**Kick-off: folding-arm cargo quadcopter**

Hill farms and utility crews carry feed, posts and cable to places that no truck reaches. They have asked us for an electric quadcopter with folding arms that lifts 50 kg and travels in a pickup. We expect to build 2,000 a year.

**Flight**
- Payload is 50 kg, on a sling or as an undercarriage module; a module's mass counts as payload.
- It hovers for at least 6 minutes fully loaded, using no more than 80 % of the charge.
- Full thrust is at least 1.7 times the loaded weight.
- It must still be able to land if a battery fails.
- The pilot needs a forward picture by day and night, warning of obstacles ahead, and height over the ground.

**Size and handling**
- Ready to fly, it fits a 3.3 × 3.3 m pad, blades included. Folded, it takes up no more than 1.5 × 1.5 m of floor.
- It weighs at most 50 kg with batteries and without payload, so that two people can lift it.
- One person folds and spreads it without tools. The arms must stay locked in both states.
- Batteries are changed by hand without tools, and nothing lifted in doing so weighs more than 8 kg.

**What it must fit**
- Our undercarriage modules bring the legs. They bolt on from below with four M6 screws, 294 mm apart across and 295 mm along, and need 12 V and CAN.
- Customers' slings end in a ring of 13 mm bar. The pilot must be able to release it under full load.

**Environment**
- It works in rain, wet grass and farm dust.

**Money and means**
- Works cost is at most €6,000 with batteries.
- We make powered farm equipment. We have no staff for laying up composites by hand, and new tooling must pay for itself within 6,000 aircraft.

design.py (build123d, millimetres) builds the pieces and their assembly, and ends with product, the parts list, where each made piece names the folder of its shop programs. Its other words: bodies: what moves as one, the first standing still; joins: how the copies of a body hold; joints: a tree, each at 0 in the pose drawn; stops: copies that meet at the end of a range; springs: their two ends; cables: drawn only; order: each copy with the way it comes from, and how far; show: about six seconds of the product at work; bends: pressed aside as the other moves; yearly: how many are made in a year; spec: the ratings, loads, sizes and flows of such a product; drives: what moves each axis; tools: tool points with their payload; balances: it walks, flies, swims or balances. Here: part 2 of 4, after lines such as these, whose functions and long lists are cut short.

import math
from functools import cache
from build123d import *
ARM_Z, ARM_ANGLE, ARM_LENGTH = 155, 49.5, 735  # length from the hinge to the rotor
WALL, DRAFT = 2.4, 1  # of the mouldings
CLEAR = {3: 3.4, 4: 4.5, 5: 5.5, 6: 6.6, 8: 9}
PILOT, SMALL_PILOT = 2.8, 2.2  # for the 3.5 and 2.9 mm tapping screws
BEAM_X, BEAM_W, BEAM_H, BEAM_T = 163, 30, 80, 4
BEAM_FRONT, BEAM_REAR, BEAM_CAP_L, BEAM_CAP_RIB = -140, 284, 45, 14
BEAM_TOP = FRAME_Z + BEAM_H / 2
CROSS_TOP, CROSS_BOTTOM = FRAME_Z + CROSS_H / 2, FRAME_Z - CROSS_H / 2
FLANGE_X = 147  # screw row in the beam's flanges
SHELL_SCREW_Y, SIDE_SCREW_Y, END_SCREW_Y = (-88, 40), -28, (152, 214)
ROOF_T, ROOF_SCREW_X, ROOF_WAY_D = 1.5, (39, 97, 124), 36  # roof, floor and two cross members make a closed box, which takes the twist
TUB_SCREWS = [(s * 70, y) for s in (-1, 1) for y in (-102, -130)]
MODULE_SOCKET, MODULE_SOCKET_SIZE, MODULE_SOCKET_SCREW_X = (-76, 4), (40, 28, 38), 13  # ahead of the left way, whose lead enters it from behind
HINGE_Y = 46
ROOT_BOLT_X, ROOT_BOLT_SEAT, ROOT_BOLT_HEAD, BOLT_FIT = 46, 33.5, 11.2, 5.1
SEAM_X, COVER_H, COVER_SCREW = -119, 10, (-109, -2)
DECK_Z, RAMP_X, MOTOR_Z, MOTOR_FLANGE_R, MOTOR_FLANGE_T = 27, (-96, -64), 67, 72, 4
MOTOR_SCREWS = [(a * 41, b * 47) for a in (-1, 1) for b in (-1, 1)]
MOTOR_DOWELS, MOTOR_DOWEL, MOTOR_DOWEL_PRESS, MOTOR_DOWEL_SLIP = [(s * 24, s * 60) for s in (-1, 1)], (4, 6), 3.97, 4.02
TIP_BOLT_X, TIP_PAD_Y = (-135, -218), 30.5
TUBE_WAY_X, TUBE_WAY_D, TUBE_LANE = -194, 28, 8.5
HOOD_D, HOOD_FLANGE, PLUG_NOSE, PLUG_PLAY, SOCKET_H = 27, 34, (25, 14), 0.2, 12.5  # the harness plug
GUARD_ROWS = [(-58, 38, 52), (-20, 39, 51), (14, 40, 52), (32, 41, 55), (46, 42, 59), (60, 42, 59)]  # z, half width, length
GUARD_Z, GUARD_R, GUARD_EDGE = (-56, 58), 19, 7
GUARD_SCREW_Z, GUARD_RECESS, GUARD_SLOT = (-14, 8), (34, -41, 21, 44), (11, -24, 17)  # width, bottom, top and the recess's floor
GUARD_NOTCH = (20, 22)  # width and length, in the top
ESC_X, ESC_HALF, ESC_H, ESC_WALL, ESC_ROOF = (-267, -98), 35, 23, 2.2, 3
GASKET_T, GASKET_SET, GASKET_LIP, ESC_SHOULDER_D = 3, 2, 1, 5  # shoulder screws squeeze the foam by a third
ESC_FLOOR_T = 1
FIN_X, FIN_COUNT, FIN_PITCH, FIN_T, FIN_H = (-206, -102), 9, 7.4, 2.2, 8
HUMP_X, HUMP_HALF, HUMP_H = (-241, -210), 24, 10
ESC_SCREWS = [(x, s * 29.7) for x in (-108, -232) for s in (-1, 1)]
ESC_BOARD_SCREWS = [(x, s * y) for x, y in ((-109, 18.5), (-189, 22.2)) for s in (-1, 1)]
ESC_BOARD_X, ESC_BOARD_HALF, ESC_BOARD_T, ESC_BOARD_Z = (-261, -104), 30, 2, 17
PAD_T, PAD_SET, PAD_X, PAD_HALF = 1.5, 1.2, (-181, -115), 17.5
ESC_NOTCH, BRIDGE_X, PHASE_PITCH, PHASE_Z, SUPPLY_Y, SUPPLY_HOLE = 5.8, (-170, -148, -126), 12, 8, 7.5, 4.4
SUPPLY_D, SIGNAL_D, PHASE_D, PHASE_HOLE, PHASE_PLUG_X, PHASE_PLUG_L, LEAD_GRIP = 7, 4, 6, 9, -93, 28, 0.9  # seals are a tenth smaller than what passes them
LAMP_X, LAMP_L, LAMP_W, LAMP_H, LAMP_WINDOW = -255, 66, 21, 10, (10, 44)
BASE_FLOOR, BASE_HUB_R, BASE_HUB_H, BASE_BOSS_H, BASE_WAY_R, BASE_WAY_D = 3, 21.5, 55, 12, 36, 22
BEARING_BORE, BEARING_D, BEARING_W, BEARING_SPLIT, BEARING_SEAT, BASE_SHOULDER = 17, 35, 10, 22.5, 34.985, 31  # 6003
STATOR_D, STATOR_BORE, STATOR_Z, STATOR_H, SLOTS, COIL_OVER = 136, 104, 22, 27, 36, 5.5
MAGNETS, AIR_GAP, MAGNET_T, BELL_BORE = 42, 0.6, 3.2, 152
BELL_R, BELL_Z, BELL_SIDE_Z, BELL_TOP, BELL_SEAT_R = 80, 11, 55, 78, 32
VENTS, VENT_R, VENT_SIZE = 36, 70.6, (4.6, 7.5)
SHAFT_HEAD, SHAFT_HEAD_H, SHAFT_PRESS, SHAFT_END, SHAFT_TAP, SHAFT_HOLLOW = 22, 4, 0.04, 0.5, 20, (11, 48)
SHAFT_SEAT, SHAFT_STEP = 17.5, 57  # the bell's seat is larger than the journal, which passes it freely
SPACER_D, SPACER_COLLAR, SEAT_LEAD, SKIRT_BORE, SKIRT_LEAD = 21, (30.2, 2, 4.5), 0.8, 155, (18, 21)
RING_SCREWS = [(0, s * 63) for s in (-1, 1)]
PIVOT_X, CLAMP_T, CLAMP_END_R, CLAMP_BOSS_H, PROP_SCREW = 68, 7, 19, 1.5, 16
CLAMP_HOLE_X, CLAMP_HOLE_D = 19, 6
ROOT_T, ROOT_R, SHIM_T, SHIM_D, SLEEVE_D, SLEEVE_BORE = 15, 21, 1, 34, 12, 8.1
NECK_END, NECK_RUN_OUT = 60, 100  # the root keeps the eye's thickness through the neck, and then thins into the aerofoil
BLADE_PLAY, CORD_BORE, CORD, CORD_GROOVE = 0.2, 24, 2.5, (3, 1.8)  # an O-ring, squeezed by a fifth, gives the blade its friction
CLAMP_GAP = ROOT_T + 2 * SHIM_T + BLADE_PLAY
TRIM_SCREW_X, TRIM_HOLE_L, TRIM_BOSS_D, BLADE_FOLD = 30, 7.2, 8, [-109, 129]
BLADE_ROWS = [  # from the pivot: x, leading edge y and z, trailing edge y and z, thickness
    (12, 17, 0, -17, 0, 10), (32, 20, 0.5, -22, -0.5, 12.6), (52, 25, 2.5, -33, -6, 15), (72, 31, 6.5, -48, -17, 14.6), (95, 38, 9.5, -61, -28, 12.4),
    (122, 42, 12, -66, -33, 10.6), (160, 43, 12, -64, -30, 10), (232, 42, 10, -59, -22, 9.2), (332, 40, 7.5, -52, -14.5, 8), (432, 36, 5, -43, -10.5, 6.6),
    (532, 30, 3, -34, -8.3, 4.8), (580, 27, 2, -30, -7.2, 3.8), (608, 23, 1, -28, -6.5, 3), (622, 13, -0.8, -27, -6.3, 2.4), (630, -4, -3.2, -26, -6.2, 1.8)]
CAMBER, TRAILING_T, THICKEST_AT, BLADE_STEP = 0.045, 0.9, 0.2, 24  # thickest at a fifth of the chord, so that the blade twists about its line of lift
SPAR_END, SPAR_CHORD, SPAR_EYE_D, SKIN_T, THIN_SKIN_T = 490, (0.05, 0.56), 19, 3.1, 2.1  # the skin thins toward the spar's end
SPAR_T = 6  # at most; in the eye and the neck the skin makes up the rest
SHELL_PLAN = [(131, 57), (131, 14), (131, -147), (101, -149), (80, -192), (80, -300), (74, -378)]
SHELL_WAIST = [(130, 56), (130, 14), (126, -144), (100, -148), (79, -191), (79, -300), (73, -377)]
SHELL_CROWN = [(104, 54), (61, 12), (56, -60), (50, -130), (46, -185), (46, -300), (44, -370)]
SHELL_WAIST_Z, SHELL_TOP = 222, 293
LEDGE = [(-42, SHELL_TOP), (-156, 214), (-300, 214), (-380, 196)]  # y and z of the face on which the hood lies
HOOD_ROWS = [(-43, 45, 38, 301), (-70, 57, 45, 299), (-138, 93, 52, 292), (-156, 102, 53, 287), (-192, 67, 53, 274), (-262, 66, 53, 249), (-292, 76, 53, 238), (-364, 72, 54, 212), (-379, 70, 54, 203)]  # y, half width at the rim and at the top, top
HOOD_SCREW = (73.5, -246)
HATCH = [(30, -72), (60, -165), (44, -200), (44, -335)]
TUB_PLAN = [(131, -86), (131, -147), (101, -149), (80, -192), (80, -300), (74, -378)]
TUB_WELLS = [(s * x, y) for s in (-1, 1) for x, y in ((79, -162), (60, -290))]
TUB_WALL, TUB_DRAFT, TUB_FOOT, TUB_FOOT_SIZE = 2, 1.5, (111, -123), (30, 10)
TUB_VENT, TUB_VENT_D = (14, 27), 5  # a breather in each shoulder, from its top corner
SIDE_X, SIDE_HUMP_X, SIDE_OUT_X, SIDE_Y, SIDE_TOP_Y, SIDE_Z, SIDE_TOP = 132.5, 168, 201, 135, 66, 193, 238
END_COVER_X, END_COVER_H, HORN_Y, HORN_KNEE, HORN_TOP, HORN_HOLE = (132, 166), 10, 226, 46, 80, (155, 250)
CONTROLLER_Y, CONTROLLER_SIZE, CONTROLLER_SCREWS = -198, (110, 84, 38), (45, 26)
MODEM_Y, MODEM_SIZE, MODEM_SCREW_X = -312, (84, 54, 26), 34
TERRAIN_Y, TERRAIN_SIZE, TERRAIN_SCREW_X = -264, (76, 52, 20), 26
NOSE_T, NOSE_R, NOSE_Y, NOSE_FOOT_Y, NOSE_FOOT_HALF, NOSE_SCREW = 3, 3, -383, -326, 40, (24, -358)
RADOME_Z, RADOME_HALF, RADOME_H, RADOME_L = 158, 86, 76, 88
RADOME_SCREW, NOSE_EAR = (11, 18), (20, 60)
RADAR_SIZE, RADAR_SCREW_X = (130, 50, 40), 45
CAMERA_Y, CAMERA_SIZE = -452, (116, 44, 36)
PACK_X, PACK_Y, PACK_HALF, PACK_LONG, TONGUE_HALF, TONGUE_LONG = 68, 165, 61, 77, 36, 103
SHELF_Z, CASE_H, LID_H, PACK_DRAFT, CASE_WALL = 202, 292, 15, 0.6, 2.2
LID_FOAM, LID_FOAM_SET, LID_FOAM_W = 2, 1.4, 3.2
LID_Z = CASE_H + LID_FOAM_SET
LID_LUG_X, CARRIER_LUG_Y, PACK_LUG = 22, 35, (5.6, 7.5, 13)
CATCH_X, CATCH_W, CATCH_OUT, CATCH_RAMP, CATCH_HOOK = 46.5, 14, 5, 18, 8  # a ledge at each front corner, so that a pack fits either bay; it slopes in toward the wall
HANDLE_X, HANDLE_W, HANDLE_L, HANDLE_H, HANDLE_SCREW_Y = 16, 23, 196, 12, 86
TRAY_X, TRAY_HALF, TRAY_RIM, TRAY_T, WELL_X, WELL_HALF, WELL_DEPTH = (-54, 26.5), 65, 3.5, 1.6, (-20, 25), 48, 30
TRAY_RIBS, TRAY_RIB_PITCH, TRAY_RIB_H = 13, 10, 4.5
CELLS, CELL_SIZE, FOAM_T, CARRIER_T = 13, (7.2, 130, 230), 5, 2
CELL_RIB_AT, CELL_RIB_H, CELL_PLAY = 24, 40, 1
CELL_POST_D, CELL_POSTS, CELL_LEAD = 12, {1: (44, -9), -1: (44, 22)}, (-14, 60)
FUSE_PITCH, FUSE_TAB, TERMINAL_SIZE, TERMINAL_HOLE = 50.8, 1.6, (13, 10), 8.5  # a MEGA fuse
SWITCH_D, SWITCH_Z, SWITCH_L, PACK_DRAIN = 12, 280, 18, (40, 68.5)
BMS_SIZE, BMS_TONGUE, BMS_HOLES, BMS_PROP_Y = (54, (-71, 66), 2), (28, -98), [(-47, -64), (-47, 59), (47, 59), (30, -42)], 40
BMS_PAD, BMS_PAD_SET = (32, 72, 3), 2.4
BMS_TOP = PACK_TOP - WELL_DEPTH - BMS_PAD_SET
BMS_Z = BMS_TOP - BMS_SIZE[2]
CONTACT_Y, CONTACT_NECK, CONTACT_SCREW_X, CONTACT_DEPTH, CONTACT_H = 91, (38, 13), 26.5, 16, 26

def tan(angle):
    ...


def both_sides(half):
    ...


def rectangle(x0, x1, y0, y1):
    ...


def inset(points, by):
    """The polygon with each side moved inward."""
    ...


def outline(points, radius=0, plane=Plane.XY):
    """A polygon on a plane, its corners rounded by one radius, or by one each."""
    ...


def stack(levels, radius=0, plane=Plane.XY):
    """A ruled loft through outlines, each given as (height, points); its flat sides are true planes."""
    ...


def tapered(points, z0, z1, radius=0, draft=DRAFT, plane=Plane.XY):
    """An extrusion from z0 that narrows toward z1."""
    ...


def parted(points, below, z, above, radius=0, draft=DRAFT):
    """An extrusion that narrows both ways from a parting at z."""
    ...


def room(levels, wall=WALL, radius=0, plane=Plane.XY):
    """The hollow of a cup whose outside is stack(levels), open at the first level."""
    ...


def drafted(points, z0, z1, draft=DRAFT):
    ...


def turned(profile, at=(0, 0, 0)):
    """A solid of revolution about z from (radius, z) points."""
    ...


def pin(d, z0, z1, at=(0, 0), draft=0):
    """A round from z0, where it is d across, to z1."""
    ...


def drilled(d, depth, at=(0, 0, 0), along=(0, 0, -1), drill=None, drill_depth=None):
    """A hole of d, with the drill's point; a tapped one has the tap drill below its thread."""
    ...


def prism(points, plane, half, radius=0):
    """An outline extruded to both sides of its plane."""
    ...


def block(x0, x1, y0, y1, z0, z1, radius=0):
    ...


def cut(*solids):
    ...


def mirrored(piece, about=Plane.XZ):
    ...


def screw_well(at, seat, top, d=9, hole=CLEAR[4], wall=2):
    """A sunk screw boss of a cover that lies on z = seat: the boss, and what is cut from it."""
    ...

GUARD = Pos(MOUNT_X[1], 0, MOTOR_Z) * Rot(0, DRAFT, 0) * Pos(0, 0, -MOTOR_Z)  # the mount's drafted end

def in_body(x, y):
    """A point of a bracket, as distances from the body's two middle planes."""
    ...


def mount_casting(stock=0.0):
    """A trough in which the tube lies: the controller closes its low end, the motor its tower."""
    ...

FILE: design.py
def make_motor_mount():
    with BuildPart() as mount:
        add(mount_casting())
        with Locations(*MOTOR_SCREWS):
            cut(pin(CLEAR[6], MOTOR_Z - MOTOR_FLANGE_T, MOTOR_Z))
        with Locations(*RING_SCREWS):
            cut(pin(CLEAR[3], MOTOR_Z - MOTOR_FLANGE_T, MOTOR_Z))
        with Locations(*MOTOR_DOWELS):
            cut(pin(MOTOR_DOWEL_PRESS, MOTOR_Z - MOTOR_FLANGE_T, MOTOR_Z))
        with Locations(*[(x, 0, 0) for x in TIP_BOLT_X]):
            Cylinder(BOLT_FIT / 2, 80, rotation=(90, 0, 0), mode=Mode.SUBTRACT)
        cut(*[drilled(4, 11, (*at, DECK_Z), drill=3.3, drill_depth=14) for at in ESC_SCREWS])
        cut(*[GUARD * Pos(0, 0, z) * Rot(0, 90, 0) * pin(4, -8, 1) for z in GUARD_SCREW_Z])
    return mount.part


def guard_form(wall=0.0):
    """A rounded nose that swells toward the top."""
    plans = [outline([(-5, wall - half), (length - wall, wall + 1 - half), (length - wall, half - wall - 1), (-5, half - wall)], [0, GUARD_R - wall, GUARD_R - wall, 0], Plane.XY.offset(z))
             for z, half, length in GUARD_ROWS]
    (z0, z1), waist, head = GUARD_Z, GUARD_ROWS[0][2] + 1, GUARD_ROWS[-1][2] + 1
    side = [(0, z0 + wall), (waist - wall, z0 + wall + 1.5), (head + 12, 0), (head - wall, z1 - wall - 3), (0, z1 - wall)]
    return Solid.make_loft([plan.outer_wire() for plan in plans], ruled=True) & prism(side, Plane.XZ, 60, [0, 2 * GUARD_EDGE - wall, 0, 2 * GUARD_EDGE - wall, 0])


def make_tip_guard():
    """A cup with a recess in its nose, and in that a slot for the two screws."""
    (width, z0, z1, floor), (slot, low, high) = GUARD_RECESS, GUARD_SLOT
    recess, well, nose = rectangle(-width / 2, width / 2, z0, z1), rectangle(-slot / 2, slot / 2, low, high), GUARD_ROWS[-1][2]
    with BuildPart() as guard:
        add(guard_form())
        cut(guard_form(WALL))
        add(tapered(inset(recess, -2), floor - 2, nose, 7, -2, Plane.YZ) & guard_form(WALL / 2))
        add(tapered(inset(well, -2), 0, floor - 1, 5, -0.6, Plane.YZ))
        cut(tapered(recess, floor, nose + 1, 5, -2, Plane.YZ), tapered(well, WALL, floor + 1, 3, -0.6, Plane.YZ))
        cut(*[Pos(0, 0, z) * Rot(0, 90, 0) * pin(CLEAR[4], 0, WALL) for z in GUARD_SCREW_Z])
        cut(Pos(0, 0, GUARD_Z[1]) * prism([(0, -GUARD_NOTCH[0] / 2), (GUARD_NOTCH[1], 1 - GUARD_NOTCH[0] / 2), (GUARD_NOTCH[1], GUARD_NOTCH[0] / 2 - 1), (0, GUARD_NOTCH[0] / 2)], Plane.XY, 6))
    return guard.part


ESC_PLAN = rectangle(*ESC_X, -ESC_HALF, ESC_HALF)
PHASE_Y = [k * PHASE_PITCH for k in (-1, 0, 1)]
PHASE_WAYS = [Pos(ESC_X[1], y, PHASE_Z) * Rot(0, 90, 0) for y in PHASE_Y]
ESC_Z = ESC_FLOOR_T + GASKET_SET


@cache
def esc_casting():
    """A finned lid; the board hangs under its roof."""
    hump = drafted(rectangle(*HUMP_X, -HUMP_HALF, HUMP_HALF), ESC_H - ESC_ROOF - 1, ESC_H + HUMP_H, 4)
    with BuildPart() as case:
        add([tapered(ESC_PLAN, 0, ESC_H, 6, 2), stack(hump, 4)])
        for k in range(FIN_COUNT):
            y, short = (k - FIN_COUNT // 2) * FIN_PITCH, 12 * (k in (0, FIN_COUNT - 1))
            add(tapered(rectangle(FIN_X[0], FIN_X[1] - short, y - FIN_T / 2, y + FIN_T / 2), ESC_H - 0.5, ESC_H + FIN_H, draft=3))
        cut(tapered(inset(ESC_PLAN, ESC_WALL), 0, ESC_H - ESC_ROOF, 3.5, 2.5), room(hump, ESC_WALL, 4))
        add([pin(9.4, ESC_H - 1, 0, at, 2) for at in ESC_SCREWS])
        add(tapered(rectangle(PAD_X[0] - 1, PAD_X[1] + 1, -PAD_HALF - 1, PAD_HALF + 1), ESC_H - 1, ESC_BOARD_Z + PAD_SET, 3, 5))
        add([turned([(0, ESC_BOARD_Z), (3.1, ESC_BOARD_Z), (3.4, ESC_H - 1), (3, ESC_H + FIN_H - 2), (0, ESC_H + FIN_H - 2)], (*at, 0)) for at in ESC_BOARD_SCREWS])
        for x in (-233, -225, -217):
            cut(prism([(x - 1.2, ESC_H + HUMP_H), (x - 0.8, ESC_H + HUMP_H - 0.6), (x + 0.8, ESC_H + HUMP_H - 0.6), (x + 1.2, ESC_H + HUMP_H)], Plane.XZ, HUMP_HALF))
        cut(tapered(rectangle(LAMP_X - LAMP_WINDOW[0] / 2, LAMP_X + LAMP_WINDOW[0] / 2, -LAMP_WINDOW[1] / 2, LAMP_WINDOW[1] / 2), ESC_H, ESC_H - ESC_ROOF, 2, 3))
    return case.part


def make_controller_case():
    with BuildPart() as case:
        add(esc_casting())
        cut(*[pin(ESC_SHOULDER_D + 0.3, 0, ESC_H, at) for at in ESC_SCREWS], *[way * pin(PHASE_HOLE, -4, 0) for way in PHASE_WAYS])
        cut(*[drilled(3, 7, (*at, ESC_BOARD_Z), (0, 0, 1), 2.5, 9) for at in ESC_BOARD_SCREWS])
    return case.part


def make_lamp_cap():
    plan = rectangle(-LAMP_W / 2, LAMP_W / 2, -LAMP_L / 2, LAMP_L / 2)
    levels = [(0, plan), (LAMP_H - 3, inset(plan, 0.4)), (LAMP_H, inset(plan, 2.4))]
    with BuildPart() as cap:
        add(stack(levels, 5.5))
        cut(room(levels, WALL, 5.5))
    return cap.part


GASKET_WAY = [LEAD_GRIP * size for size in PLUG_NOSE]


def make_controller_floor():
    """Backs the gasket over the open mount; the gasket seals round the harness plug's nose."""
    with BuildPart() as floor:
        with BuildSketch():
            add(outline(inset(ESC_PLAN, -GASKET_LIP), 6))
            with Locations((TUBE_WAY_X, 0)):
                SlotOverall(*(size + 1 for size in PLUG_NOSE), rotation=90, mode=Mode.SUBTRACT)
            with Locations(*ESC_SCREWS):
                Circle(2.1, mode=Mode.SUBTRACT)
        extrude(amount=ESC_FLOOR_T, dir=(0, 0, 1))
    return floor.part


def make_controller_gasket():
    with BuildPart() as gasket:
        with BuildSketch():
            add(outline(inset(ESC_PLAN, -GASKET_LIP), 6))
            with Locations((TUBE_WAY_X, 0)):
                SlotOverall(*GASKET_WAY, rotation=90, mode=Mode.SUBTRACT)
            with Locations(*ESC_SCREWS):
                Circle(ESC_SHOULDER_D / 2, mode=Mode.SUBTRACT)
        extrude(amount=GASKET_T, dir=(0, 0, 1))
    return gasket.part


def make_thermal_pad():
    with BuildPart() as pad:
        extrude(outline(rectangle(*PAD_X, -PAD_HALF, PAD_HALF), 3), amount=PAD_T, dir=(0, 0, 1))
    return pad.part


def esc_board_plan():
    """The board's outline, notched round the case's screw bosses; its parts face down, so its y is the case's -y."""
    (x0, x1), (near, _), (far, y) = ESC_BOARD_X, ESC_SCREWS[0], ESC_SCREWS[-1]
    side = [(x0, ESC_BOARD_HALF), (far - ESC_NOTCH, ESC_BOARD_HALF), (far - ESC_NOTCH, y - ESC_NOTCH), (far + ESC_NOTCH, y - ESC_NOTCH), (far + ESC_NOTCH, ESC_BOARD_HALF),
            (near - ESC_NOTCH, ESC_BOARD_HALF), (near - ESC_NOTCH, y - ESC_NOTCH), (x1, y - ESC_NOTCH)]
    return [*side, *((x, -y) for x, y in reversed(side))]


def bare_board(plan, thickness, screws, holes):
    with BuildPart() as board:
        extrude(outline(plan, 1.5), amount=thickness, dir=(0, 0, 1))
        cut(*[pin(3.2, 0, thickness, at) for at in screws], *[pin(d, 0, thickness, at) for at, d in holes])
    return board.part


def make_controller_board():
    return bare_board(esc_board_plan(), ESC_BOARD_T, ESC_BOARD_SCREWS, [((TUBE_WAY_X, s * SUPPLY_Y), SUPPLY_HOLE) for s in (-1, 1)])


def make_controller_socket():
    """Bought: it stands on the board, and meets the harness plug as the controller is lowered."""
    with BuildPart() as socket:
        with BuildSketch():
            SlotOverall(*(size + 3 for size in PLUG_NOSE), rotation=90)
        extrude(amount=SOCKET_H)
        with BuildSketch(Plane.XY.offset(SOCKET_H)):
            SlotOverall(*(size + PLUG_PLAY for size in PLUG_NOSE), rotation=90)
        extrude(amount=3 - SOCKET_H, mode=Mode.SUBTRACT)
        add([pin(SUPPLY_HOLE - 0.3, -ESC_BOARD_T - 0.8, 0, (0, s * SUPPLY_Y)) for s in (-1, 1)])
    return socket.part


def make_phase_plug():
    """Bought: three poles in a keyed housing, plug and socket drawn as one."""
    half = PHASE_PITCH + 5
    with BuildPart() as plug:
        extrude(outline([(-half, -5), (half, -5), (half, 1), (half - 4, 5), (-half, 5)], 1, Plane.YZ), amount=PHASE_PLUG_L, dir=(1, 0, 0))
    return plug.part


# ---- Motor
@cache
def base_casting(stock=0.0):
    """Floor, bearing hub and the ring that carries the stator, tied by ribs."""
    bore, seat, top = BEARING_SEAT / 2, STATOR_BORE / 2 - 0.03, STATOR_Z + STATOR_H
    with BuildPart() as base:
        add(turned([(bore - stock, -stock), (MOTOR_FLANGE_R, -stock), (MOTOR_FLANGE_R - 0.2, BASE_FLOOR), (seat + 1.7, BASE_FLOOR), (seat + 1.4, STATOR_Z + stock),
                    (seat + 2 * stock, STATOR_Z + stock), (seat + stock, top), (seat - 1.4, top), (seat - 2.2, BASE_FLOOR), (BASE_HUB_R, BASE_FLOOR), (BASE_HUB_R - 1, BASE_HUB_H),
                    (bore - stock, BASE_HUB_H), (bore - 1.7 * stock, BASE_HUB_H - BEARING_W + stock), (BASE_SHOULDER / 2 + 0.6, BASE_HUB_H - BEARING_W + stock),
                    (BASE_SHOULDER / 2, BEARING_W - stock), (bore - 1.7 * stock, BEARING_W - stock)]))
        with PolarLocations(0, 6, 30):
            add(tapered(rectangle(BASE_HUB_R - 2, seat - 1, -1.4, 1.4), BASE_FLOOR - 1, 26, draft=1.3))
        add([pin(11.5, BASE_FLOOR - 1, BASE_BOSS_H, at, 2) for at in MOTOR_SCREWS])
        cut(*[pin(4.6, BASE_BOSS_H, 1.5, at, 1.5) for at in MOTOR_SCREWS])
        with PolarLocations(BASE_WAY_R, 6):
            cut(pin(BASE_WAY_D, BASE_FLOOR, -1, draft=3))
    return base.part


def make_motor_base():
    with BuildPart() as base:
        add(base_casting())
        cut(*[pin(6, 0, BASE_BOSS_H, at) for at in MOTOR_SCREWS], *[pin(3, 0, BASE_FLOOR, at) for at in RING_SCREWS])
        cut(*[pin(MOTOR_DOWEL_SLIP, 0, BASE_FLOOR, at) for at in MOTOR_DOWELS])
        seat, top = STATOR_BORE / 2 - 0.03, STATOR_Z + STATOR_H
        cut(turned([(seat - SEAT_LEAD, top), (seat + 1, top), (seat + 1, top - 2 * SEAT_LEAD), (seat, top - 2 * SEAT_LEAD)]))
        cut(*[turned([(0, z), (BEARING_SEAT / 2 + 0.5, z), (BEARING_SEAT / 2, z + s * 0.5), (0, z + s * 0.5)]) for z, s in ((0, 1), (BASE_HUB_H, -1))])
    return base.part


def make_motor_ring():
    inner, deck = MOTOR_FLANGE_R - 2.5, BASE_FLOOR + 2
    with BuildPart() as ring:
        add(turned([(inner, BASE_FLOOR), (BELL_R - 3.6, BASE_FLOOR), (BELL_R - 3.3, -2), (BELL_R - 1, -2), (BELL_R - 1.3, BELL_Z - 1.2), (BELL_R - 3.2, BELL_Z - 1.2), (BELL_R - 3.4, deck), (inner, deck)]))
        for x, y in RING_SCREWS:
            add(block(-5.5, 5.5, *sorted((y * 0.92, y * 1.13)), BASE_FLOOR, deck, 2))
            cut(pin(CLEAR[3], BASE_FLOOR, deck, (x, y)))
    return ring.part


def make_stator():
    """Bought: a wound stack of laminations."""
    r0, r1 = STATOR_BORE / 2, STATOR_D / 2
    with BuildPart() as stator:
        with BuildSketch():
            Circle(r0 + 3.5)
            with PolarLocations((r0 + r1) / 2 + 1, SLOTS):
                Rectangle(r1 - r0 - 2.4, 8.6)
            Circle(r0, mode=Mode.SUBTRACT)
        extrude(amount=STATOR_H)
        with PolarLocations((r0 + r1) / 2 + 1.2, SLOTS):
            add(block(-4.6, 4.6, -4.3, 4.3, -COIL_OVER, STATOR_H + COIL_OVER))
    return stator.part


def make_magnet_ring():
    """Bought: a steel yoke lined with magnets."""
    face = STATOR_D / 2 + AIR_GAP
    with BuildPart() as ring:
        with BuildSketch():
            Circle(BELL_BORE / 2 - 0.03)
            Circle(face + MAGNET_T, mode=Mode.SUBTRACT)
            with PolarLocations(face + MAGNET_T / 2 + 0.2, MAGNETS):
                Rectangle(MAGNET_T + 0.4, 8.4)
        extrude(amount=STATOR_H + 2)
    return ring.part


PROP_SCREWS = [(a * PROP_SCREW, b * PROP_SCREW) for a in (-1, 1) for b in (-1, 1)]
BELL_SHOULDER = STATOR_Z + STATOR_H + 1
BELL_ROOF = [(BELL_SEAT_R - 0.5, BELL_TOP - 8.5), (BELL_R - 13, BELL_SIDE_Z + 4.8), (BELL_BORE / 2 - 2, BELL_SIDE_Z + 1.8)]

@cache
def bell_casting(stock=0.0):
    bore, hub = BELL_BORE / 2 - stock, (SHAFT_SEAT - SHAFT_PRESS) / 2 - stock
    with BuildPart() as bell:
        add(turned([(bore, BELL_Z - stock), (BELL_R, BELL_Z - stock), (BELL_R - 0.6, BELL_SIDE_Z), (BELL_R - 3.5, BELL_SIDE_Z + 3.5), (BELL_R - 10, BELL_SIDE_Z + 6.5), (BELL_SEAT_R + 2, BELL_TOP - 6), (BELL_SEAT_R, BELL_TOP + stock),
                    (hub - 1.5 * stock, BELL_TOP + stock), (hub, BASE_HUB_H - stock), (BEARING_SPLIT / 2 - 0.2, BASE_HUB_H - stock), (BEARING_SPLIT / 2 + 0.5, BELL_TOP - 4), (BELL_SEAT_R - 3, BELL_TOP - 4),
                    *BELL_ROOF, (BELL_ROOF[-1][0] + 0.2, BELL_SHOULDER - stock), (bore - 1.2 * stock, BELL_SHOULDER - stock)]))
        add([pin(11.5, BELL_TOP - 2, BELL_TOP - 14, at, 2) for at in PROP_SCREWS])
        cut(*[pin(4.6, BELL_TOP + stock, BELL_TOP - 11.5, at, 1.5) for at in PROP_SCREWS])
        with PolarLocations(VENT_R, VENTS):
            cut(tapered(rectangle(-VENT_SIZE[0] / 2, VENT_SIZE[0] / 2, -VENT_SIZE[1] / 2, VENT_SIZE[1] / 2), BELL_SIDE_Z + 8, BELL_SIDE_Z - 1, draft=2))
    return bell.part


def make_motor_bell():
    with BuildPart() as bell:
        add(bell_casting())
        cut(*[pin(6, BELL_TOP - 14, BELL_TOP, at) for at in PROP_SCREWS])
        cut(turned([(0, BELL_Z), (SKIRT_BORE / 2, BELL_Z), (SKIRT_BORE / 2, SKIRT_LEAD[0]), (BELL_BORE / 2, SKIRT_LEAD[1]), (0, SKIRT_LEAD[1])]))
        cut(pin(SHAFT_SEAT - SHAFT_PRESS + 1, BELL_TOP, BELL_TOP - 0.5, draft=45))
    return bell.part


def make_motor_shaft():
    """Its head holds the bell against the lift, and centres the propeller; it ends inside the lower bearing, which the retainer clamps."""
    r, top = BEARING_BORE / 2, BELL_TOP + SHAFT_HEAD_H
    with BuildPart() as shaft:
        add(turned([(0, SHAFT_END), (r - SEAT_LEAD, SHAFT_END), (r, SHAFT_END + 2), (r, SHAFT_STEP), (SHAFT_SEAT / 2, SHAFT_STEP + 1), (SHAFT_SEAT / 2, BELL_TOP),
                    (SHAFT_HEAD / 2 - 0.02, BELL_TOP), (SHAFT_HEAD / 2 - 0.02, top - 0.5), (SHAFT_HEAD / 2 - 0.52, top), (0, top)]))
        cut(drilled(*SHAFT_HOLLOW, (0, 0, top)))
        cut(drilled(8, SHAFT_TAP, (0, 0, SHAFT_END), (0, 0, 1), drill=6.8, drill_depth=SHAFT_TAP + 6))
    return shaft.part


def make_bearing_spacer():
    """Lets the retainer clamp both inner rings against the bell; its collar keeps it on the axis until the shaft is in."""
    (collar, low, high), bore, r, length = SPACER_COLLAR, BEARING_BORE / 2 + 0.1, SPACER_D / 2, BASE_HUB_H - 2 * BEARING_W
    with BuildPart() as spacer:
        add(turned([(bore, 0), (r, 0), (r, low), (collar / 2, low), (collar / 2, high), (r, high), (r, length), (bore + 0.4, length), (bore, length - 0.4)]))
    return spacer.part


def ring(d, bore, height):
    with BuildPart() as piece:
        with BuildSketch():
            Circle(d / 2)
            Circle(bore / 2, mode=Mode.SUBTRACT)
        extrude(amount=height)
    return piece.part


# ---- Propeller
def clamp_plan(waist):
    end = PIVOT_X + CLAMP_END_R
    half = [(end, -CLAMP_END_R), (end, CLAMP_END_R), (PIVOT_X - 26, CLAMP_END_R), (PROP_SCREW + 4, waist)]
    return [(PROP_SCREW + 4, -waist), (PIVOT_X - 26, -CLAMP_END_R), *half, *((-x, y) for x, y in half[::-1]), (26 - PIVOT_X, -CLAMP_END_R), (-PROP_SCREW - 4, -waist)], [12, 12, 17, 17, 12, 12] * 2


@cache
def clamp_base_forging(stock=0.0):
    """The lower clamp plate, with the block that sets the gap."""
    plan, radii = clamp_plan(30)
    with BuildPart() as clamp:
        add(parted(plan, -stock, CLAMP_T / 2, CLAMP_T, radii, 5))
        add([pin(SHIM_D + 1.5, CLAMP_T - 1, CLAMP_T + stock, (s * PIVOT_X, 0), 10) for s in (-1, 1)])
        add(tapered(rectangle(-PROP_SCREW - 8, PROP_SCREW + 8, -PROP_SCREW - 8, PROP_SCREW + 8), CLAMP_T - 1, CLAMP_T + CLAMP_GAP + stock, 8, 3))
    return clamp.part


def make_clamp_base():
    with BuildPart() as clamp:
        add(clamp_base_forging())
        with Locations(*PROP_SCREWS):
            Hole(CLEAR[6] / 2)
        with GridLocations(2 * PIVOT_X, 0, 2, 1):
            Hole(SLEEVE_BORE / 2)
        with GridLocations(2 * CLAMP_HOLE_X, 0, 2, 1):
            Hole(CLAMP_HOLE_D / 2)
        Hole(2.5)
        cut(pin(SHAFT_HEAD, 0, SHAFT_HEAD_H + 1))
    return clamp.part


@cache
def clamp_cap_forging(stock=0.0):
    plan, radii = clamp_plan(25)
    with BuildPart() as cap:
        add(parted(plan, -stock, CLAMP_T / 2, CLAMP_T, radii, 5))
        add([pin(26, CLAMP_T - 1, CLAMP_T + CLAMP_BOSS_H + stock, (s * PIVOT_X, 0), 30) for s in (-1, 1)])
    return cap.part


def make_clamp_cap():
    with BuildPart() as cap:
        add(clamp_cap_forging())
        with Locations(*[(*at, CLAMP_T) for at in PROP_SCREWS]):
            CounterBoreHole(CLEAR[6] / 2, 6, 3)
        with Locations((0, 0, CLAMP_T)):
            CounterBoreHole(CLEAR[5] / 2, 6, 1)
        with GridLocations(2 * CLAMP_HOLE_X, 0, 2, 1):
            Hole(CLAMP_HOLE_D / 2)
        with GridLocations(2 * PIVOT_X, 0, 2, 1):
            Hole(SLEEVE_BORE / 2)
            cut(ring(CORD_BORE + CORD + CORD_GROOVE[0], CORD_BORE + CORD - CORD_GROOVE[0], CORD_GROOVE[1]))
    return cap.part


def make_blade_sleeve():
    return ring(SLEEVE_D, SLEEVE_BORE, CLAMP_GAP)


def even_rows():
    """The blade's sections, with more of them where its rows lie far apart, so that the loft stays fair."""
    rows = []
    for before, a, b, after in zip(BLADE_ROWS[:1] + BLADE_ROWS, BLADE_ROWS, BLADE_ROWS[1:], BLADE_ROWS[2:] + BLADE_ROWS[-1:]):
        span = b[0] - a[0]
        steps = max(round(span / BLADE_STEP), 1 + (a[0] < 125))
        for t in (k / steps for k in range(steps)):
            rows.append(tuple(p + (q - p) * t * t * (3 - 2 * t) + span * t * (1 - t) * ((1 - t) * (q - o) / (b[0] - before[0]) - t * (r - p) / (after[0] - a[0]))
                              for o, p, q, r in zip(before, a, b, after)))
    return [*rows, BLADE_ROWS[-1]]


def camber_point(row, share):
    """A point of a section's middle line, from the leading edge (0) to the trailing edge (1)."""
    x, y0, z0, y1, z1, _ = row
    arch = CAMBER * (y0 - y1) * min(max((x - BLADE_ROWS[1][0]) / 60, 0), 1)
    return Vector(x, y0 + (y1 - y0) * share, z0 + (z1 - z0) * share + arch * 4 * share * (1 - share))


def aerofoil(row, chord=(0, 1), skin=0.0):
    """A section round the middle line, over a share of the chord."""
    shares, swell = [0.015, 0.06, 0.16, 0.32, 0.52, 0.76, 1], lambda s: math.sqrt(s / THICKEST_AT) * ((1 - s) / (1 - THICKEST_AT)) ** 2
    half = lambda s: Vector(0, 0, (row[5] - 2 * skin - TRAILING_T * math.sqrt(THICKEST_AT)) * swell(s) + TRAILING_T * math.sqrt(s)) / 2
    middle = lambda s: camber_point(row, chord[0] + (chord[1] - chord[0]) * s)
    points = [*(middle(s) + half(s) for s in shares[::-1]), middle(0), *(middle(s) - half(s) for s in shares)]
    steps = [*(-math.sqrt(s) for s in shares[::-1]), 0, *(math.sqrt(s) for s in shares)]
    return Wire([Edge.make_spline(points, parameters=steps), Edge.make_line(points[-1], points[0])])


def blade_root(thickness=ROOT_T, skin=0.0):
    """The flat eye, whose tongue runs through the neck and out into the aerofoil."""
    r, half, end = ROOT_R - skin, thickness / 2, 76 - 2 * skin
    plan = [(-r, -r), (TRIM_SCREW_X - skin, -r), (end, 4), (end, 8), (TRIM_SCREW_X, r), (-r, r)]
    ramp = prism([(-30, -half), (NECK_END, -half), (NECK_RUN_OUT, 0), (NECK_RUN_OUT, 1), (NECK_END, half), (-30, half)], Plane.XZ, 30)
    return parted(plan, -half, 0, half, [r - 2, 40, 0, 0, 40, r - 2], 3) & ramp


def blade_holes():
    return pin(SLEEVE_D + 0.2, -ROOT_T, ROOT_T), pin(PILOT, ROOT_T / 2 + 1, ROOT_T / 2 - TRIM_HOLE_L, (TRIM_SCREW_X, 0), 0.6)


@cache
def spar_form():
    skin = lambda row: max(SKIN_T + (THIN_SKIN_T - SKIN_T) * row[0] / SPAR_END, (row[5] - SPAR_T) / 2)
    with BuildPart() as spar:
        add(Solid.make_loft([aerofoil(row, SPAR_CHORD, skin(row)) for row in even_rows() if row[0] < SPAR_END]))
        add([blade_root(SPAR_T, SKIN_T), *(pin(SPAR_EYE_D, 0, s * ROOT_T / 2, draft=3) for s in (-1, 1)), pin(TRIM_BOSS_D, 0, ROOT_T / 2, (TRIM_SCREW_X, 0), 3)])
    return spar.part


@cache
def make_blade_spar_ccw():
    """Moulded first, and then moulded over: the blade is solid from eye to tip, and neither shot is too thick to pack."""
    with BuildPart() as spar:
        add(spar_form())
        cut(*blade_holes())
    return spar.part


def make_blade_spar_cw():
    return mirrored(make_blade_spar_ccw())


@cache
def solid_blade():
    with BuildPart() as blade:
        add([Solid.make_loft([aerofoil(row) for row in even_rows()]), blade_root()])
        cut(*blade_holes())
    return blade.part


@cache
def make_blade_ccw():
    with BuildPart() as blade:
        add(solid_blade())
        cut(spar_form())
    return blade.part


def make_blade_cw():
    return mirrored(make_blade_ccw())


# ---- Body shells
def over_ledge(drop=0.0):
    """All that lies above the face on which the hood rests, lowered by drop."""
    (y0, z0), (y1, z1), (y2, z2), (y3, z3) = LEDGE
    slope = (z0 - z1) / (y0 - y1)
    return prism([(y0 + 30, z0 + 30 * slope - 1.22 * drop), (y1 + 0.3 * drop, z1 - drop), (y2, z2 - drop), (y3 - 40, z3 + 40 * (z3 - z2) / (y2 - y3) - drop), (y3 - 40, 400), (y0 + 30, 400)], Plane.YZ, 200)


SHELL_LEVELS = [(BEAM_TOP, both_sides(SHELL_PLAN)), (SHELL_WAIST_Z, both_sides(SHELL_WAIST)), (SHELL_TOP, both_sides(SHELL_CROWN))]
SHELL_SCREWS = [(s * FLANGE_X, y) for s in (-1, 1) for y in SHELL_SCREW_Y]


def make_upper_shell():
    """The black back of the body, with a hatch under the hood."""
    with BuildPart() as shell:
        add(stack(SHELL_LEVELS))
        cut(over_ledge())
        for s in (-1, 1):
            add(block(*sorted((s * (SHELL_PLAN[0][0] - 1.5), s * (BEAM_X - 2))), SHELL_SCREW_Y[0] - 12, SHELL_SCREW_Y[1] + 12, BEAM_TOP, SIDE_Z))
        cut(room(SHELL_LEVELS, WALL + 0.3) - over_ledge(WALL))
        for x, y in TUB_WELLS:
            add(pin(7, BEAM_TOP, LEDGE[1][1] - 1.2, (x, y), -0.6))
            cut(pin(PILOT + 0.1, BEAM_TOP, LEDGE[1][1] - WALL, (x, y), 0.55))
        for s in (-1, 1):
            at = (s * HOOD_SCREW[0], HOOD_SCREW[1])
            add(pin(7, LEDGE[1][1] - 1, LEDGE[1][1] - 12, at, DRAFT))
            cut(pin(PILOT + 0.1, LEDGE[1][1], LEDGE[1][1] - 12, at, 0.6))
            cut(prism([(s * PACK_X - 18, BEAM_TOP), (s * PACK_X + 18, BEAM_TOP), (s * PACK_X + 17, BEAM_TOP + 12), (s * PACK_X - 17, BEAM_TOP + 12)], Plane.XZ.offset(-SHELL_PLAN[0][1]), 5))
        cut(tapered(both_sides(HATCH), SHELL_TOP, BEAM_TOP + 5, 8))
        cut(*[pin(CLEAR[4], BEAM_TOP, SIDE_Z, at) for at in SHELL_SCREWS + [(s * FLANGE_X, SIDE_SCREW_Y) for s in (-1, 1)]])
    return shell.part


def ledge_z(y):
    (y0, z0), (y1, z1) = next((a, b) for a, b in zip(LEDGE, LEDGE[1:]) if y >= b[0])
    return z0 + (z1 - z0) * (y - y0) / (y1 - y0)


def hood_form(wall=0.0):
    sections = []
    for y, rim, top, z in HOOD_ROWS:
        foot = ledge_z(y)
        side = wall * min(math.hypot(rim - top, z - foot) / (z - foot), 1.6)
        flare = min((rim - top) / (z - foot), 1)
        sections.append((-y, both_sides([(rim + 6 * flare - side, foot - 6), (top + wall * flare - side, z - wall * 1.05)])))
    (y0, *_), (y1, *_) = HOOD_ROWS[0], HOOD_ROWS[-1]
    ends = prism([(y0 - 0.2 - wall, 280), (y0 - 1.5 - wall, 310), (y1 + 14 + wall, 310), (y1 + 0.35 + wall, 200), (y1 + 0.2 + wall, 190), (y0 - 0.2 - wall, 190)], Plane.YZ, 200)
    return stack(sections, [0, 7 - wall, 7 - wall, 0], Plane.XZ) & ends


def make_hood():
    x, y = HOOD_SCREW
    z = LEDGE[1][1]
    with BuildPart() as hood:
        add(hood_form())
        add([block(*sorted((s * (x - 10), s * (x + 5.5))), y - 7, y + 7, z, z + WALL, 3) for s in (-1, 1)])
        cut(hood_form(WALL))
        add(over_ledge(), mode=Mode.INTERSECT)
        cut(*[pin(4, z, z + WALL, (s * x, y)) for s in (-1, 1)])
        cut(tapered(both_sides([(34, -40), (28, -68)]), 304, HOOD_ROWS[1][3] - 0.4, draft=5))  # recess for the name plate
    return hood.part


TUB_LEVELS = drafted(both_sides(TUB_PLAN), BEAM_TOP, CROSS_BOTTOM, TUB_DRAFT)
CONTROLLER_HOLES = [(a * CONTROLLER_SCREWS[0], CONTROLLER_Y + b * CONTROLLER_SCREWS[1]) for a in (-1, 1) for b in (-1, 1)]
MODEM_HOLES = [(s * MODEM_SCREW_X, MODEM_Y) for s in (-1, 1)]
TERRAIN_HOLES = [(s * TERRAIN_SCREW_X, TERRAIN_Y) for s in (-1, 1)]
NOSE_HOLES = [(s * NOSE_SCREW[0], NOSE_SCREW[1]) for s in (-1, 1)]
TUB_WAYS = [(0, TERRAIN_Y), (0, NOSE_SCREW[1])]


SHOULDER_SLANT = math.degrees(math.atan2(TUB_PLAN[1][1] - TUB_PLAN[2][1], TUB_PLAN[1][0] - TUB_PLAN[2][0]))
TUB_VENTS = [Pos(s * TUB_PLAN[1][0], TUB_PLAN[1][1], BEAM_TOP) * Rot(0, 0, s * SHOULDER_SLANT) * Rot(90 + TUB_DRAFT, 0, 0) * Pos(-s * TUB_VENT[0], -TUB_VENT[1]) for s in (-1, 1)]


@cache
def tub_moulding():
    """Carries the flight controller, the modem and the nose sensors; the module's front rests against its two round feet."""
    radii, (foot, drop) = [4, 7, 0, 0, 0, 7, 7, 0, 0, 0, 7, 4], TUB_FOOT_SIZE
    feet = [Pos(s * TUB_FOOT[0], TUB_FOOT[1], CROSS_BOTTOM) for s in (-1, 1)]
    cup = lambda wall: turned([(0, wall), (foot / 2 - wall, wall), (foot / 2 - wall - 1, 3 - drop + wall / 2), (foot / 2 - wall - 4, wall - drop), (0, wall - drop)])
    with BuildPart() as tub:
        add([stack(TUB_LEVELS, radii), *(at * cup(0) for at in feet)])
        cut(room(TUB_LEVELS, TUB_WALL, radii), *(at * cup(TUB_WALL) for at in feet), *(at * pin(3, -drop, 0) for at in feet))
        for at in TUB_WELLS:
            add(pin(12.2, BEAM_TOP, CROSS_BOTTOM + 1, at, -0.7))
            cut(pin(8.4, BEAM_TOP - WALL, CROSS_BOTTOM, at, -0.7), pin(4, BEAM_TOP - WALL, BEAM_TOP, at))
        for y, half, depth in ((TUB_PLAN[0][1], 24, 56), (TUB_PLAN[-1][1], 7, 20)):
            cut(prism([(-half, BEAM_TOP), (half, BEAM_TOP), (half - 2, BEAM_TOP - depth), (2 - half, BEAM_TOP - depth)], Plane.XZ.offset(-y), 6, [0, 0, 4, 4]))
        for places, d in ((TUB_SCREWS + CONTROLLER_HOLES + MODEM_HOLES + TERRAIN_HOLES + NOSE_HOLES, CLEAR[4]), (TUB_WAYS, 9)):
            cut(*[pin(d, CROSS_BOTTOM, CROSS_BOTTOM + TUB_WALL, at) for at in places])
    return tub.part


def make_nose_tub():
    with BuildPart() as tub:
        add(tub_moulding())
        cut(*[at * pin(TUB_VENT_D, -TUB_WALL - 1, 1) for at in TUB_VENTS])
    return tub.part


@cache
def make_side_cover_right():
    """The hump over the beam, and the wing that joins the two bracket covers."""
    seam = in_body(SEAM_X - 0.6, HINGE_Y)
    start = (SIDE_HUMP_X - 12, seam[1] + (seam[0] - SIDE_HUMP_X + 12) / tan(ARM_ANGLE))
    waist = (SIDE_OUT_X, seam[1] - (seam[0] - SIDE_OUT_X) * tan(ARM_ANGLE))
    shoulder = in_body(SEAM_X - 1.2, HINGE_Y - 10)
    mirror_y = lambda half: [*half, *((x, -y) for x, y in reversed(half))]
    rim = mirror_y([start, seam, waist])
    top = mirror_y([(start[0] + 0.4, start[1] - 1.2), shoulder, (SIDE_OUT_X - 8, waist[1] + 5)])
    wing = [(0, rim), (3, inset(rim, 0.1)), (COVER_H, top)]
    foot = rectangle(SIDE_X, SIDE_HUMP_X, -SIDE_Y, SIDE_Y)
    hump = [(0, foot), (COVER_H + 1, inset(foot, 0.3)), (SIDE_TOP - SIDE_Z, rectangle(SIDE_X + 1.5, SIDE_HUMP_X - 1.5, -SIDE_TOP_Y, SIDE_TOP_Y))]
    hollow = [(0, inset(foot, WALL)), (COVER_H - 1, inset(foot, WALL + 0.3)), (SIDE_TOP - SIDE_Z - WALL, rectangle(SIDE_X + 1.5 + WALL, SIDE_HUMP_X - 1.5 - WALL, 0.6 - SIDE_TOP_Y, SIDE_TOP_Y - 0.6))]
    boss, well = screw_well((FLANGE_X, SIDE_SCREW_Y), 0, SIDE_TOP - SIDE_Z - 1)
    with BuildPart() as cover:
        add([stack(wing), stack(hump, 3.5)])
        cut(room(wing), stack(hollow, 1))
        add(boss)
        cut(*well)
    return cover.part


def make_side_cover_left():
    return mirrored(make_side_cover_right(), Plane.YZ)


@cache
def make_beam_cover_right():
    """Covers the beam's tail; its horn leads the battery in."""
    x0, x1 = END_COVER_X
    lid = drafted(rectangle(x0, x1, SIDE_Y + 1, BEAM_REAR + 2), 0, END_COVER_H, 3)
    foot = rectangle(x0 + 0.7, x1 - 0.7, HORN_Y, BEAM_REAR + 1)
    horn = [(0, foot), (HORN_KNEE, rectangle(x0 + 1.5, x1 - 1.5, HORN_Y + 12, BEAM_REAR - 4)), (HORN_TOP, rectangle(x0 + 2.2, x0 + 12, HORN_Y + 22, BEAM_REAR - 14))]
    with BuildPart() as cover:
        add([stack(lid, 4), stack(horn, 3.5)])
        cut(room(lid, WALL, 4), room(horn, WALL, 3.5), pin(5, HORN_KNEE, HORN_TOP, HORN_HOLE, -DRAFT))
        for y in END_SCREW_Y:
            boss, well = screw_well((FLANGE_X, y), 0, END_COVER_H - 1)
            add(boss)
            cut(*well)
    return cover.part


def make_beam_cover_left():
    return mirrored(make_beam_cover_right(), Plane.YZ)


# ---- Nose
def radome_form(wall=0.0):
    r, length = RADOME_H / 2 - wall, RADOME_L - wall
    with BuildPart() as form:
        add(prism([(0, -r), (-length, 2 - r), (-length, r - 2), (0, r)], Plane.YZ, 100, [0, r - 4, r - 4, 0]))
        add(tapered(rectangle(wall - RADOME_HALF, RADOME_HALF - wall, -60, 60), 0, 100, plane=Plane.XZ), mode=Mode.INTERSECT)
        fillet([e for e in form.edges() if abs(e.center().X) > 50 and e.center().Y < -1], 4 - wall)
    return form.part


RADOME_SEATS = [Pos(s * (RADOME_HALF - 0.25), -RADOME_SCREW[0], z) * Rot(0, s * 90, 0) for s in (-1, 1) for z in (-RADOME_SCREW[1], RADOME_SCREW[1])]


@cache
def radome_moulding():
    """Open to the rear, where the nose bracket closes it."""
    with BuildPart() as radome:
        add(radome_form())
        cut(radome_form(WALL))
    return radome.part


def make_radome():
    with BuildPart() as radome:
        add(radome_moulding())
        cut(*[seat * turned([(0, 1), (4.36, 1), (CLEAR[3] / 2, -1.66), (CLEAR[3] / 2, -4), (0, -4)]) for seat in RADOME_SEATS])
    return radome.part


NOSE_UNDER = CROSS_BOTTOM - NOSE_T
NOSE_WAY_Z = BEAM_TOP - 14
NOSE_BACK_HOLES = [*((s * RADAR_SCREW_X, RADOME_Z, CLEAR[4]) for s in (-1, 1)), (0, NOSE_WAY_Z, 10)]
NOSE_FOOT_HOLES = [*((*at, CLEAR[4]) for at in NOSE_HOLES), (*TUB_WAYS[1], 9)]
NOSE_EAR_X = RADOME_HALF - WALL - 0.35


def make_nose_bracket():
    """A bent plate: its foot lies under the tub, its upright carries the radar, and two ears hold the radome."""
    middle, bend, ear = NOSE_Y - NOSE_T / 2, NOSE_R + NOSE_T / 2, NOSE_EAR_X - NOSE_T / 2
    with BuildPart() as bracket:
        with BuildSketch(Plane.YZ):
            with BuildLine():
                FilletPolyline((NOSE_FOOT_Y, NOSE_UNDER + NOSE_T / 2), (middle, NOSE_UNDER + NOSE_T / 2), (middle, RADOME_Z), radius=bend)
            trace(line_width=NOSE_T)
        extrude(amount=NOSE_FOOT_HALF, both=True)
        with BuildSketch(Plane.XY.offset(RADOME_Z)):
            with BuildLine():
                FilletPolyline((-ear, NOSE_Y - NOSE_EAR[0]), (-ear, middle), (ear, middle), (ear, NOSE_Y - NOSE_EAR[0]), radius=bend)
            trace(line_width=NOSE_T)
        extrude(amount=NOSE_EAR[1] / 2, both=True)
        add(prism(rectangle(bend + 3 - ear, ear - bend - 3, -RADOME_H / 2, RADOME_H / 2), Plane((0, middle, RADOME_Z), (1, 0, 0), (0, -1, 0)), NOSE_T / 2))
        cut(*[Plane.XZ.offset(-NOSE_Y).location * pin(d, 0, NOSE_T, (x, z)) for x, z, d in NOSE_BACK_HOLES], *[pin(d, NOSE_UNDER, CROSS_BOTTOM, (x, y)) for x, y, d in NOSE_FOOT_HOLES])
        cut(*[Pos(0, NOSE_Y - NOSE_T, RADOME_Z) * seat * pin(3, -8, 0) for seat in RADOME_SEATS])
    return bracket.part


def cased_unit(size, holes, d=4, depth=8):
    """A bought unit in its case, standing on z = 0, with tapped holes in its underside."""
    with BuildPart() as unit:
        Box(*size, align=(Align.CENTER, Align.CENTER, Align.MIN))
        fillet(unit.edges().filter_by(Axis.Z), 5)
        chamfer(unit.edges().group_by(Axis.Z)[-1], 2)
        cut(*[pin(d, 0, depth, at) for at in holes])
    return unit.part


def make_module_socket():
    """Bought: it hangs under the floor, and takes the module's plug from the front."""
    _, length, height = MODULE_SOCKET_SIZE
    with BuildPart() as socket:
        add(cased_unit(MODULE_SOCKET_SIZE, [(s * MODULE_SOCKET_SCREW_X, 0) for s in (-1, 1)]))
        cut(block(-9, 9, length / 2 - 16, length / 2 + 1, height - 24, height - 8))
    return socket.part


def make_camera():
    """Bought: the pilot's camera between two lamps, on an arm that reaches back under the nose."""
    width, length, height = CAMERA_SIZE
    front = CAMERA_Y - length / 2
    with BuildPart() as camera:
        add(block(-width / 2, width / 2, front, CAMERA_Y + length / 2, -height, 0, 7))
        chamfer(camera.edges().group_by(Axis.Z)[0], 4)
        add(block(-34, 34, CAMERA_Y, NOSE_FOOT_Y - 3, -12, 0, 5))
        add(prism(rectangle(-16, 16, -30, -12), Plane.XZ.offset(-front), 3, 3))
        for s in (-1, 1):
            add(prism(rectangle(s * 30 - 10, s * 30 + 10, -15, -7), Plane.XZ.offset(-front), 1.5, 2))
            add(Pos(s * width / 2, CAMERA_Y, -14) * Rot(0, 90, 0) * pin(22, -6, 6))
        add(Pos(width / 2, CAMERA_Y, -5) * Rot(0, 90, 0) * pin(16, 0, 30))  # tilt knob
        cut(*[pin(4, -9, 0, at) for at in NOSE_HOLES])
    return camera.part


# ---- Batteries and their bay
PACK_BODY = rectangle(-PACK_HALF, PACK_HALF, -PACK_LONG, PACK_LONG)
PACK_PLAN = both_sides([(TONGUE_HALF, -TONGUE_LONG), (TONGUE_HALF, -PACK_LONG), (PACK_HALF, -PACK_LONG), (PACK_HALF, PACK_LONG), (TONGUE_HALF, PACK_LONG), (TONGUE_HALF, TONGUE_LONG)])
PACK_RADII = [5, 0, 7, 7, 0, 5] * 2
CONTACT_HOLES = [(s * CONTACT_SCREW_X, -CONTACT_Y) for s in (-1, 1)]
CELL_TOP = CASE_WALL + FOAM_T + CELL_SIZE[2]
FUSE_Z = BMS_TOP + TERMINAL_SIZE[1]
FUSE_TERMINAL = (CELL_POSTS[1][0], CELL_POSTS[1][1] - FUSE_PITCH)
POST_TOPS = {1: FUSE_Z, -1: BMS_Z}


def wall_seats(turn, along, face, z):
    """Four places on two opposite walls of the case."""
    return [Rot(0, 0, turn + half) * Pos(s * along, face, CASE_H) * Rot(-90 - PACK_DRAFT, 0, 0) * Pos(0, CASE_H - z, 0) for half in (0, 180) for s in (-1, 1)]


LID_SEATS = wall_seats(0, LID_LUG_X, TONGUE_LONG, LID_Z - PACK_LUG[2] / 2 - 1)
SWITCH_SEAT = wall_seats(0, 0, TONGUE_LONG, SWITCH_Z)[0]
CARRIER_SEATS = wall_seats(90, CARRIER_LUG_Y, PACK_HALF, CELL_TOP + PACK_LUG[2] / 2)


def contact_window(play, y=0):
    return rectangle(-CONTACT_NECK[0] / 2 - play, CONTACT_NECK[0] / 2 + play, y - CONTACT_NECK[1] / 2 - play, y + CONTACT_NECK[1] / 2 + play)


@cache
def case_moulding():
    """A deep tub that hangs in the bay by a tongue at each end; the front tongue holds the plug, and the rear one reaches lower by the roof plate's thickness."""
    body, half = drafted(PACK_BODY, CASE_H, 0, PACK_DRAFT), TONGUE_HALF
    tongues = [drafted(rectangle(-half, half, *ends), CASE_H, z, PACK_DRAFT) for ends, z in (((-TONGUE_LONG, -20), SHELF_Z), ((20, TONGUE_LONG), SHELF_Z - ROOF_T))]
    wall, tip, edge = -PACK_LONG, -PACK_LONG - CATCH_OUT, CELL_SIZE[1] / 2 + CELL_PLAY
    ledge = lambda low: [(wall + 1, CASE_H - CATCH_OUT * tan(CATCH_HOOK)), (wall, CASE_H - CATCH_OUT * tan(CATCH_HOOK)), (tip, CASE_H), (tip + 0.1, CASE_H - 3), (wall + 1, low)]
    with BuildPart() as case:
        add([stack(body, 7), *(stack(tongue, 5) for tongue in tongues)])
        for s in (-1, 1):
            add(prism(ledge(CASE_H - 3.2), Plane.YZ.offset(s * CATCH_X), CATCH_W / 2))
            add([prism(ledge(CASE_H - 3 - CATCH_RAMP), Plane.YZ.offset(s * CATCH_X + k * (CATCH_W / 2 - 1)), 1) for k in (-1, 0, 1)])
        cut(room(body, CASE_WALL, 7), *(room(tongue, CASE_WALL, 5) for tongue in tongues))
        with PolarLocations(0, 2):  # sloping ribs that centre the cells by their sealed edges
            add([stack([(CASE_WALL - 0.5, rectangle(x - 1.1, x + 1.1, edge, PACK_LONG - 4)), (CELL_RIB_H, rectangle(x - 0.7, x + 0.7, edge + 0.5, PACK_LONG - 4)),
                        (CELL_RIB_H + 15, rectangle(x - 0.55, x + 0.55, PACK_LONG - 4.5, PACK_LONG - 4))]) for x in (-CELL_RIB_AT, CELL_RIB_AT)])
        cut(Solid.extrude(outline(contact_window(0.5, -CONTACT_Y), 2, Plane.XY.offset(SHELF_Z)), (0, 0, CASE_WALL)))
        cut(*[turned([(0, 0), (3.36, 0), (CLEAR[3] / 2, 1.66), (CLEAR[3] / 2, CASE_WALL), (0, CASE_WALL)], (*at, SHELF_Z)) for at in CONTACT_HOLES])
        with GridLocations(2 * PACK_DRAIN[0], 2 * PACK_DRAIN[1], 2, 2):
            cut(pin(4, 0, CASE_WALL))
    return case.part


def make_battery_case():
    with BuildPart() as case:
        add(case_moulding())
        cut(*[seat * pin(3.2, -4, 1) for seat in LID_SEATS + CARRIER_SEATS])
        cut(SWITCH_SEAT * pin(SWITCH_D + 0.2, -4, 1))
    return case.part


def tray_plan(grow=0.0):
    return inset(rectangle(*TRAY_X, -TRAY_HALF, TRAY_HALF), -grow)


HANDLE_HOLES = [(HANDLE_X, s * HANDLE_SCREW_Y) for s in (-1, 1)]


@cache
def lid_moulding():
    """Four lugs reach down into the case, and take its screws."""
    (width, reach, drop), face = PACK_LUG, TONGUE_LONG - CASE_WALL - 0.05
    levels = [(0, PACK_PLAN), (LID_H - 3, inset(PACK_PLAN, 0.4)), (LID_H, inset(PACK_PLAN, 2.4))]
    with BuildPart() as lid:
        add(stack(levels, PACK_RADII))
        cut(room(levels, WALL, PACK_RADII))
        with PolarLocations(0, 2):
            for x in (-LID_LUG_X, LID_LUG_X):
                add(tapered(rectangle(x - width / 2, x + width / 2, face - reach, face), 0, -drop, draft=PACK_DRAFT))
                add(tapered(rectangle(x - width / 2, x + width / 2, face - reach, face + 0.4), 0, LID_H - WALL + 0.2, draft=-PACK_DRAFT))
        cut(Solid.extrude(outline(tray_plan(0.2), 6, Plane.XY.offset(LID_H - WALL)), (0, 0, WALL)))
        cut(*[pin(4, LID_H - WALL, LID_H, at) for at in HANDLE_HOLES])
    return lid.part

def make_battery_lid():
    with BuildPart() as lid:
        add(lid_moulding())
        cut(*[Pos(0, 0, -LID_Z) * seat * pin(SMALL_PILOT, -12, 0) for seat in LID_SEATS])
    return lid.part


def gasket_plan():
    """It stands a little proud at the tongues' ends, where the lid's lugs pass inside it."""
    return [(x, y + math.copysign(LID_FOAM_W - CASE_WALL, y) * (abs(y) == TONGUE_LONG)) for x, y in PACK_PLAN]


GASKET_RADII = [r and r - LID_FOAM_W for r in PACK_RADII]


def make_lid_gasket():
    with BuildPart() as gasket:
        with BuildSketch():
            add(outline(gasket_plan(), PACK_RADII))
            add(outline(inset(gasket_plan(), LID_FOAM_W), GASKET_RADII), mode=Mode.SUBTRACT)
        extrude(amount=LID_FOAM, dir=(0, 0, 1))
    return gasket.part


def make_finger_tray():
    """The ribbed top of the pack is the heat sink of its board, which lies under the floor of the handle's well."""
    well = drafted(rectangle(*WELL_X, -WELL_HALF, WELL_HALF), TRAY_T, -WELL_DEPTH, 2)
    with BuildPart() as tray:
        add([tapered(tray_plan(TRAY_RIM), 0, TRAY_T, 8, 3), stack([(0.5, inset(well[0][1], 0.04)), well[1]], 6)])
        with Locations(*[(0, (k - TRAY_RIBS // 2) * TRAY_RIB_PITCH) for k in range(TRAY_RIBS)]):
            add(tapered(rectangle(TRAY_X[0] - 1, WELL_X[0] - 1, -1, 1), TRAY_T / 2, TRAY_T + TRAY_RIB_H, draft=4))
        cut(room(well, TRAY_T + 0.2, 6))
    return tray.part


def make_battery_pad():
    with BuildPart() as pad:
        with BuildSketch():
            RectangleRounded(*BMS_PAD[:2], 3)
        extrude(amount=BMS_PAD[2])
    return pad.part


def make_battery_handle():
    plan = rectangle(-HANDLE_W / 2, HANDLE_W / 2, -HANDLE_L / 2, HANDLE_L / 2)
    levels = [(0, plan), (HANDLE_H - 3, inset(plan, 0.3)), (HANDLE_H, inset(plan, 2.3))]
    with BuildPart() as handle:
        add(stack(levels, 5))
        cut(room(levels, WALL + 0.4, 5))
        for s in (-1, 1):
            add(pin(7.6, 0, HANDLE_H - 1, (0, s * HANDLE_SCREW_Y), -DRAFT))
            cut(pin(PILOT + 0.1, 0, HANDLE_H - 2.4, (0, s * HANDLE_SCREW_Y), 0.6))
        cut(prism([(-76, 0), (76, 0), (70, 2.5), (-70, 2.5)], Plane.YZ, HANDLE_W))
    return handle.part


def make_cell_stack():
    """Bought: thirteen pouch cells in series, taped, with a tapped post for each pole."""
    t, length, height = CELL_SIZE
    with BuildPart() as cells:
        with GridLocations(t, 0, CELLS, 1):
            add(prism(rectangle(-t / 2, t / 2, 0, height), Plane.XZ, length / 2, 1.5))
        add(block(-CELLS * t / 2 + 2, CELLS * t / 2 - 2, 2 - length / 2, length / 2 - 2, 2, height - 2))
        for pole, at in CELL_POSTS.items():
            top = POST_TOPS[pole] - CELL_TOP + height
            add(pin(CELL_POST_D, height - 3, top, at))
            cut(pin(6, top - 12, top, at))
    return cells.part


def make_pack_fuse():
    """Bought: a MEGA fuse with M6 holes."""
    with BuildPart() as fuse:
        add([block(-8, 8, -8.5, FUSE_PITCH + 8.5, 0, FUSE_TAB, 2), block(-9.5, 9.5, FUSE_PITCH / 2 - 14.5, FUSE_PITCH / 2 + 14.5, -4.5, 6, 1)])
        with Locations((0, 0), (0, FUSE_PITCH)):
            Hole(3.25)
    return fuse.part


def make_fuse_terminal():
    """Bought: a tapped block whose spigot is soldered into the board."""
    side, height = TERMINAL_SIZE
    with BuildPart() as terminal:
        Box(side, side, height, align=(Align.CENTER, Align.CENTER, Align.MIN))
        add(pin(TERMINAL_HOLE - 0.3, -BMS_SIZE[2], 0))
        Hole(3)
    return terminal.part


def make_pack_switch():
    """Bought: a sealed push button for a 12 mm hole."""
    with BuildPart() as switch:
        add(turned([(0, -SWITCH_L), (SWITCH_D / 2, -SWITCH_L), (SWITCH_D / 2, 0), (7, 0), (7, 1), (6, 1.8), (4.5, 1.8), (4.5, 1.4), (0, 1.4)]))
    return switch.part


CARRIER_PLAN = inset(PACK_BODY, CASE_WALL + (CASE_H - CELL_TOP) * tan(PACK_DRAFT) + 0.05)
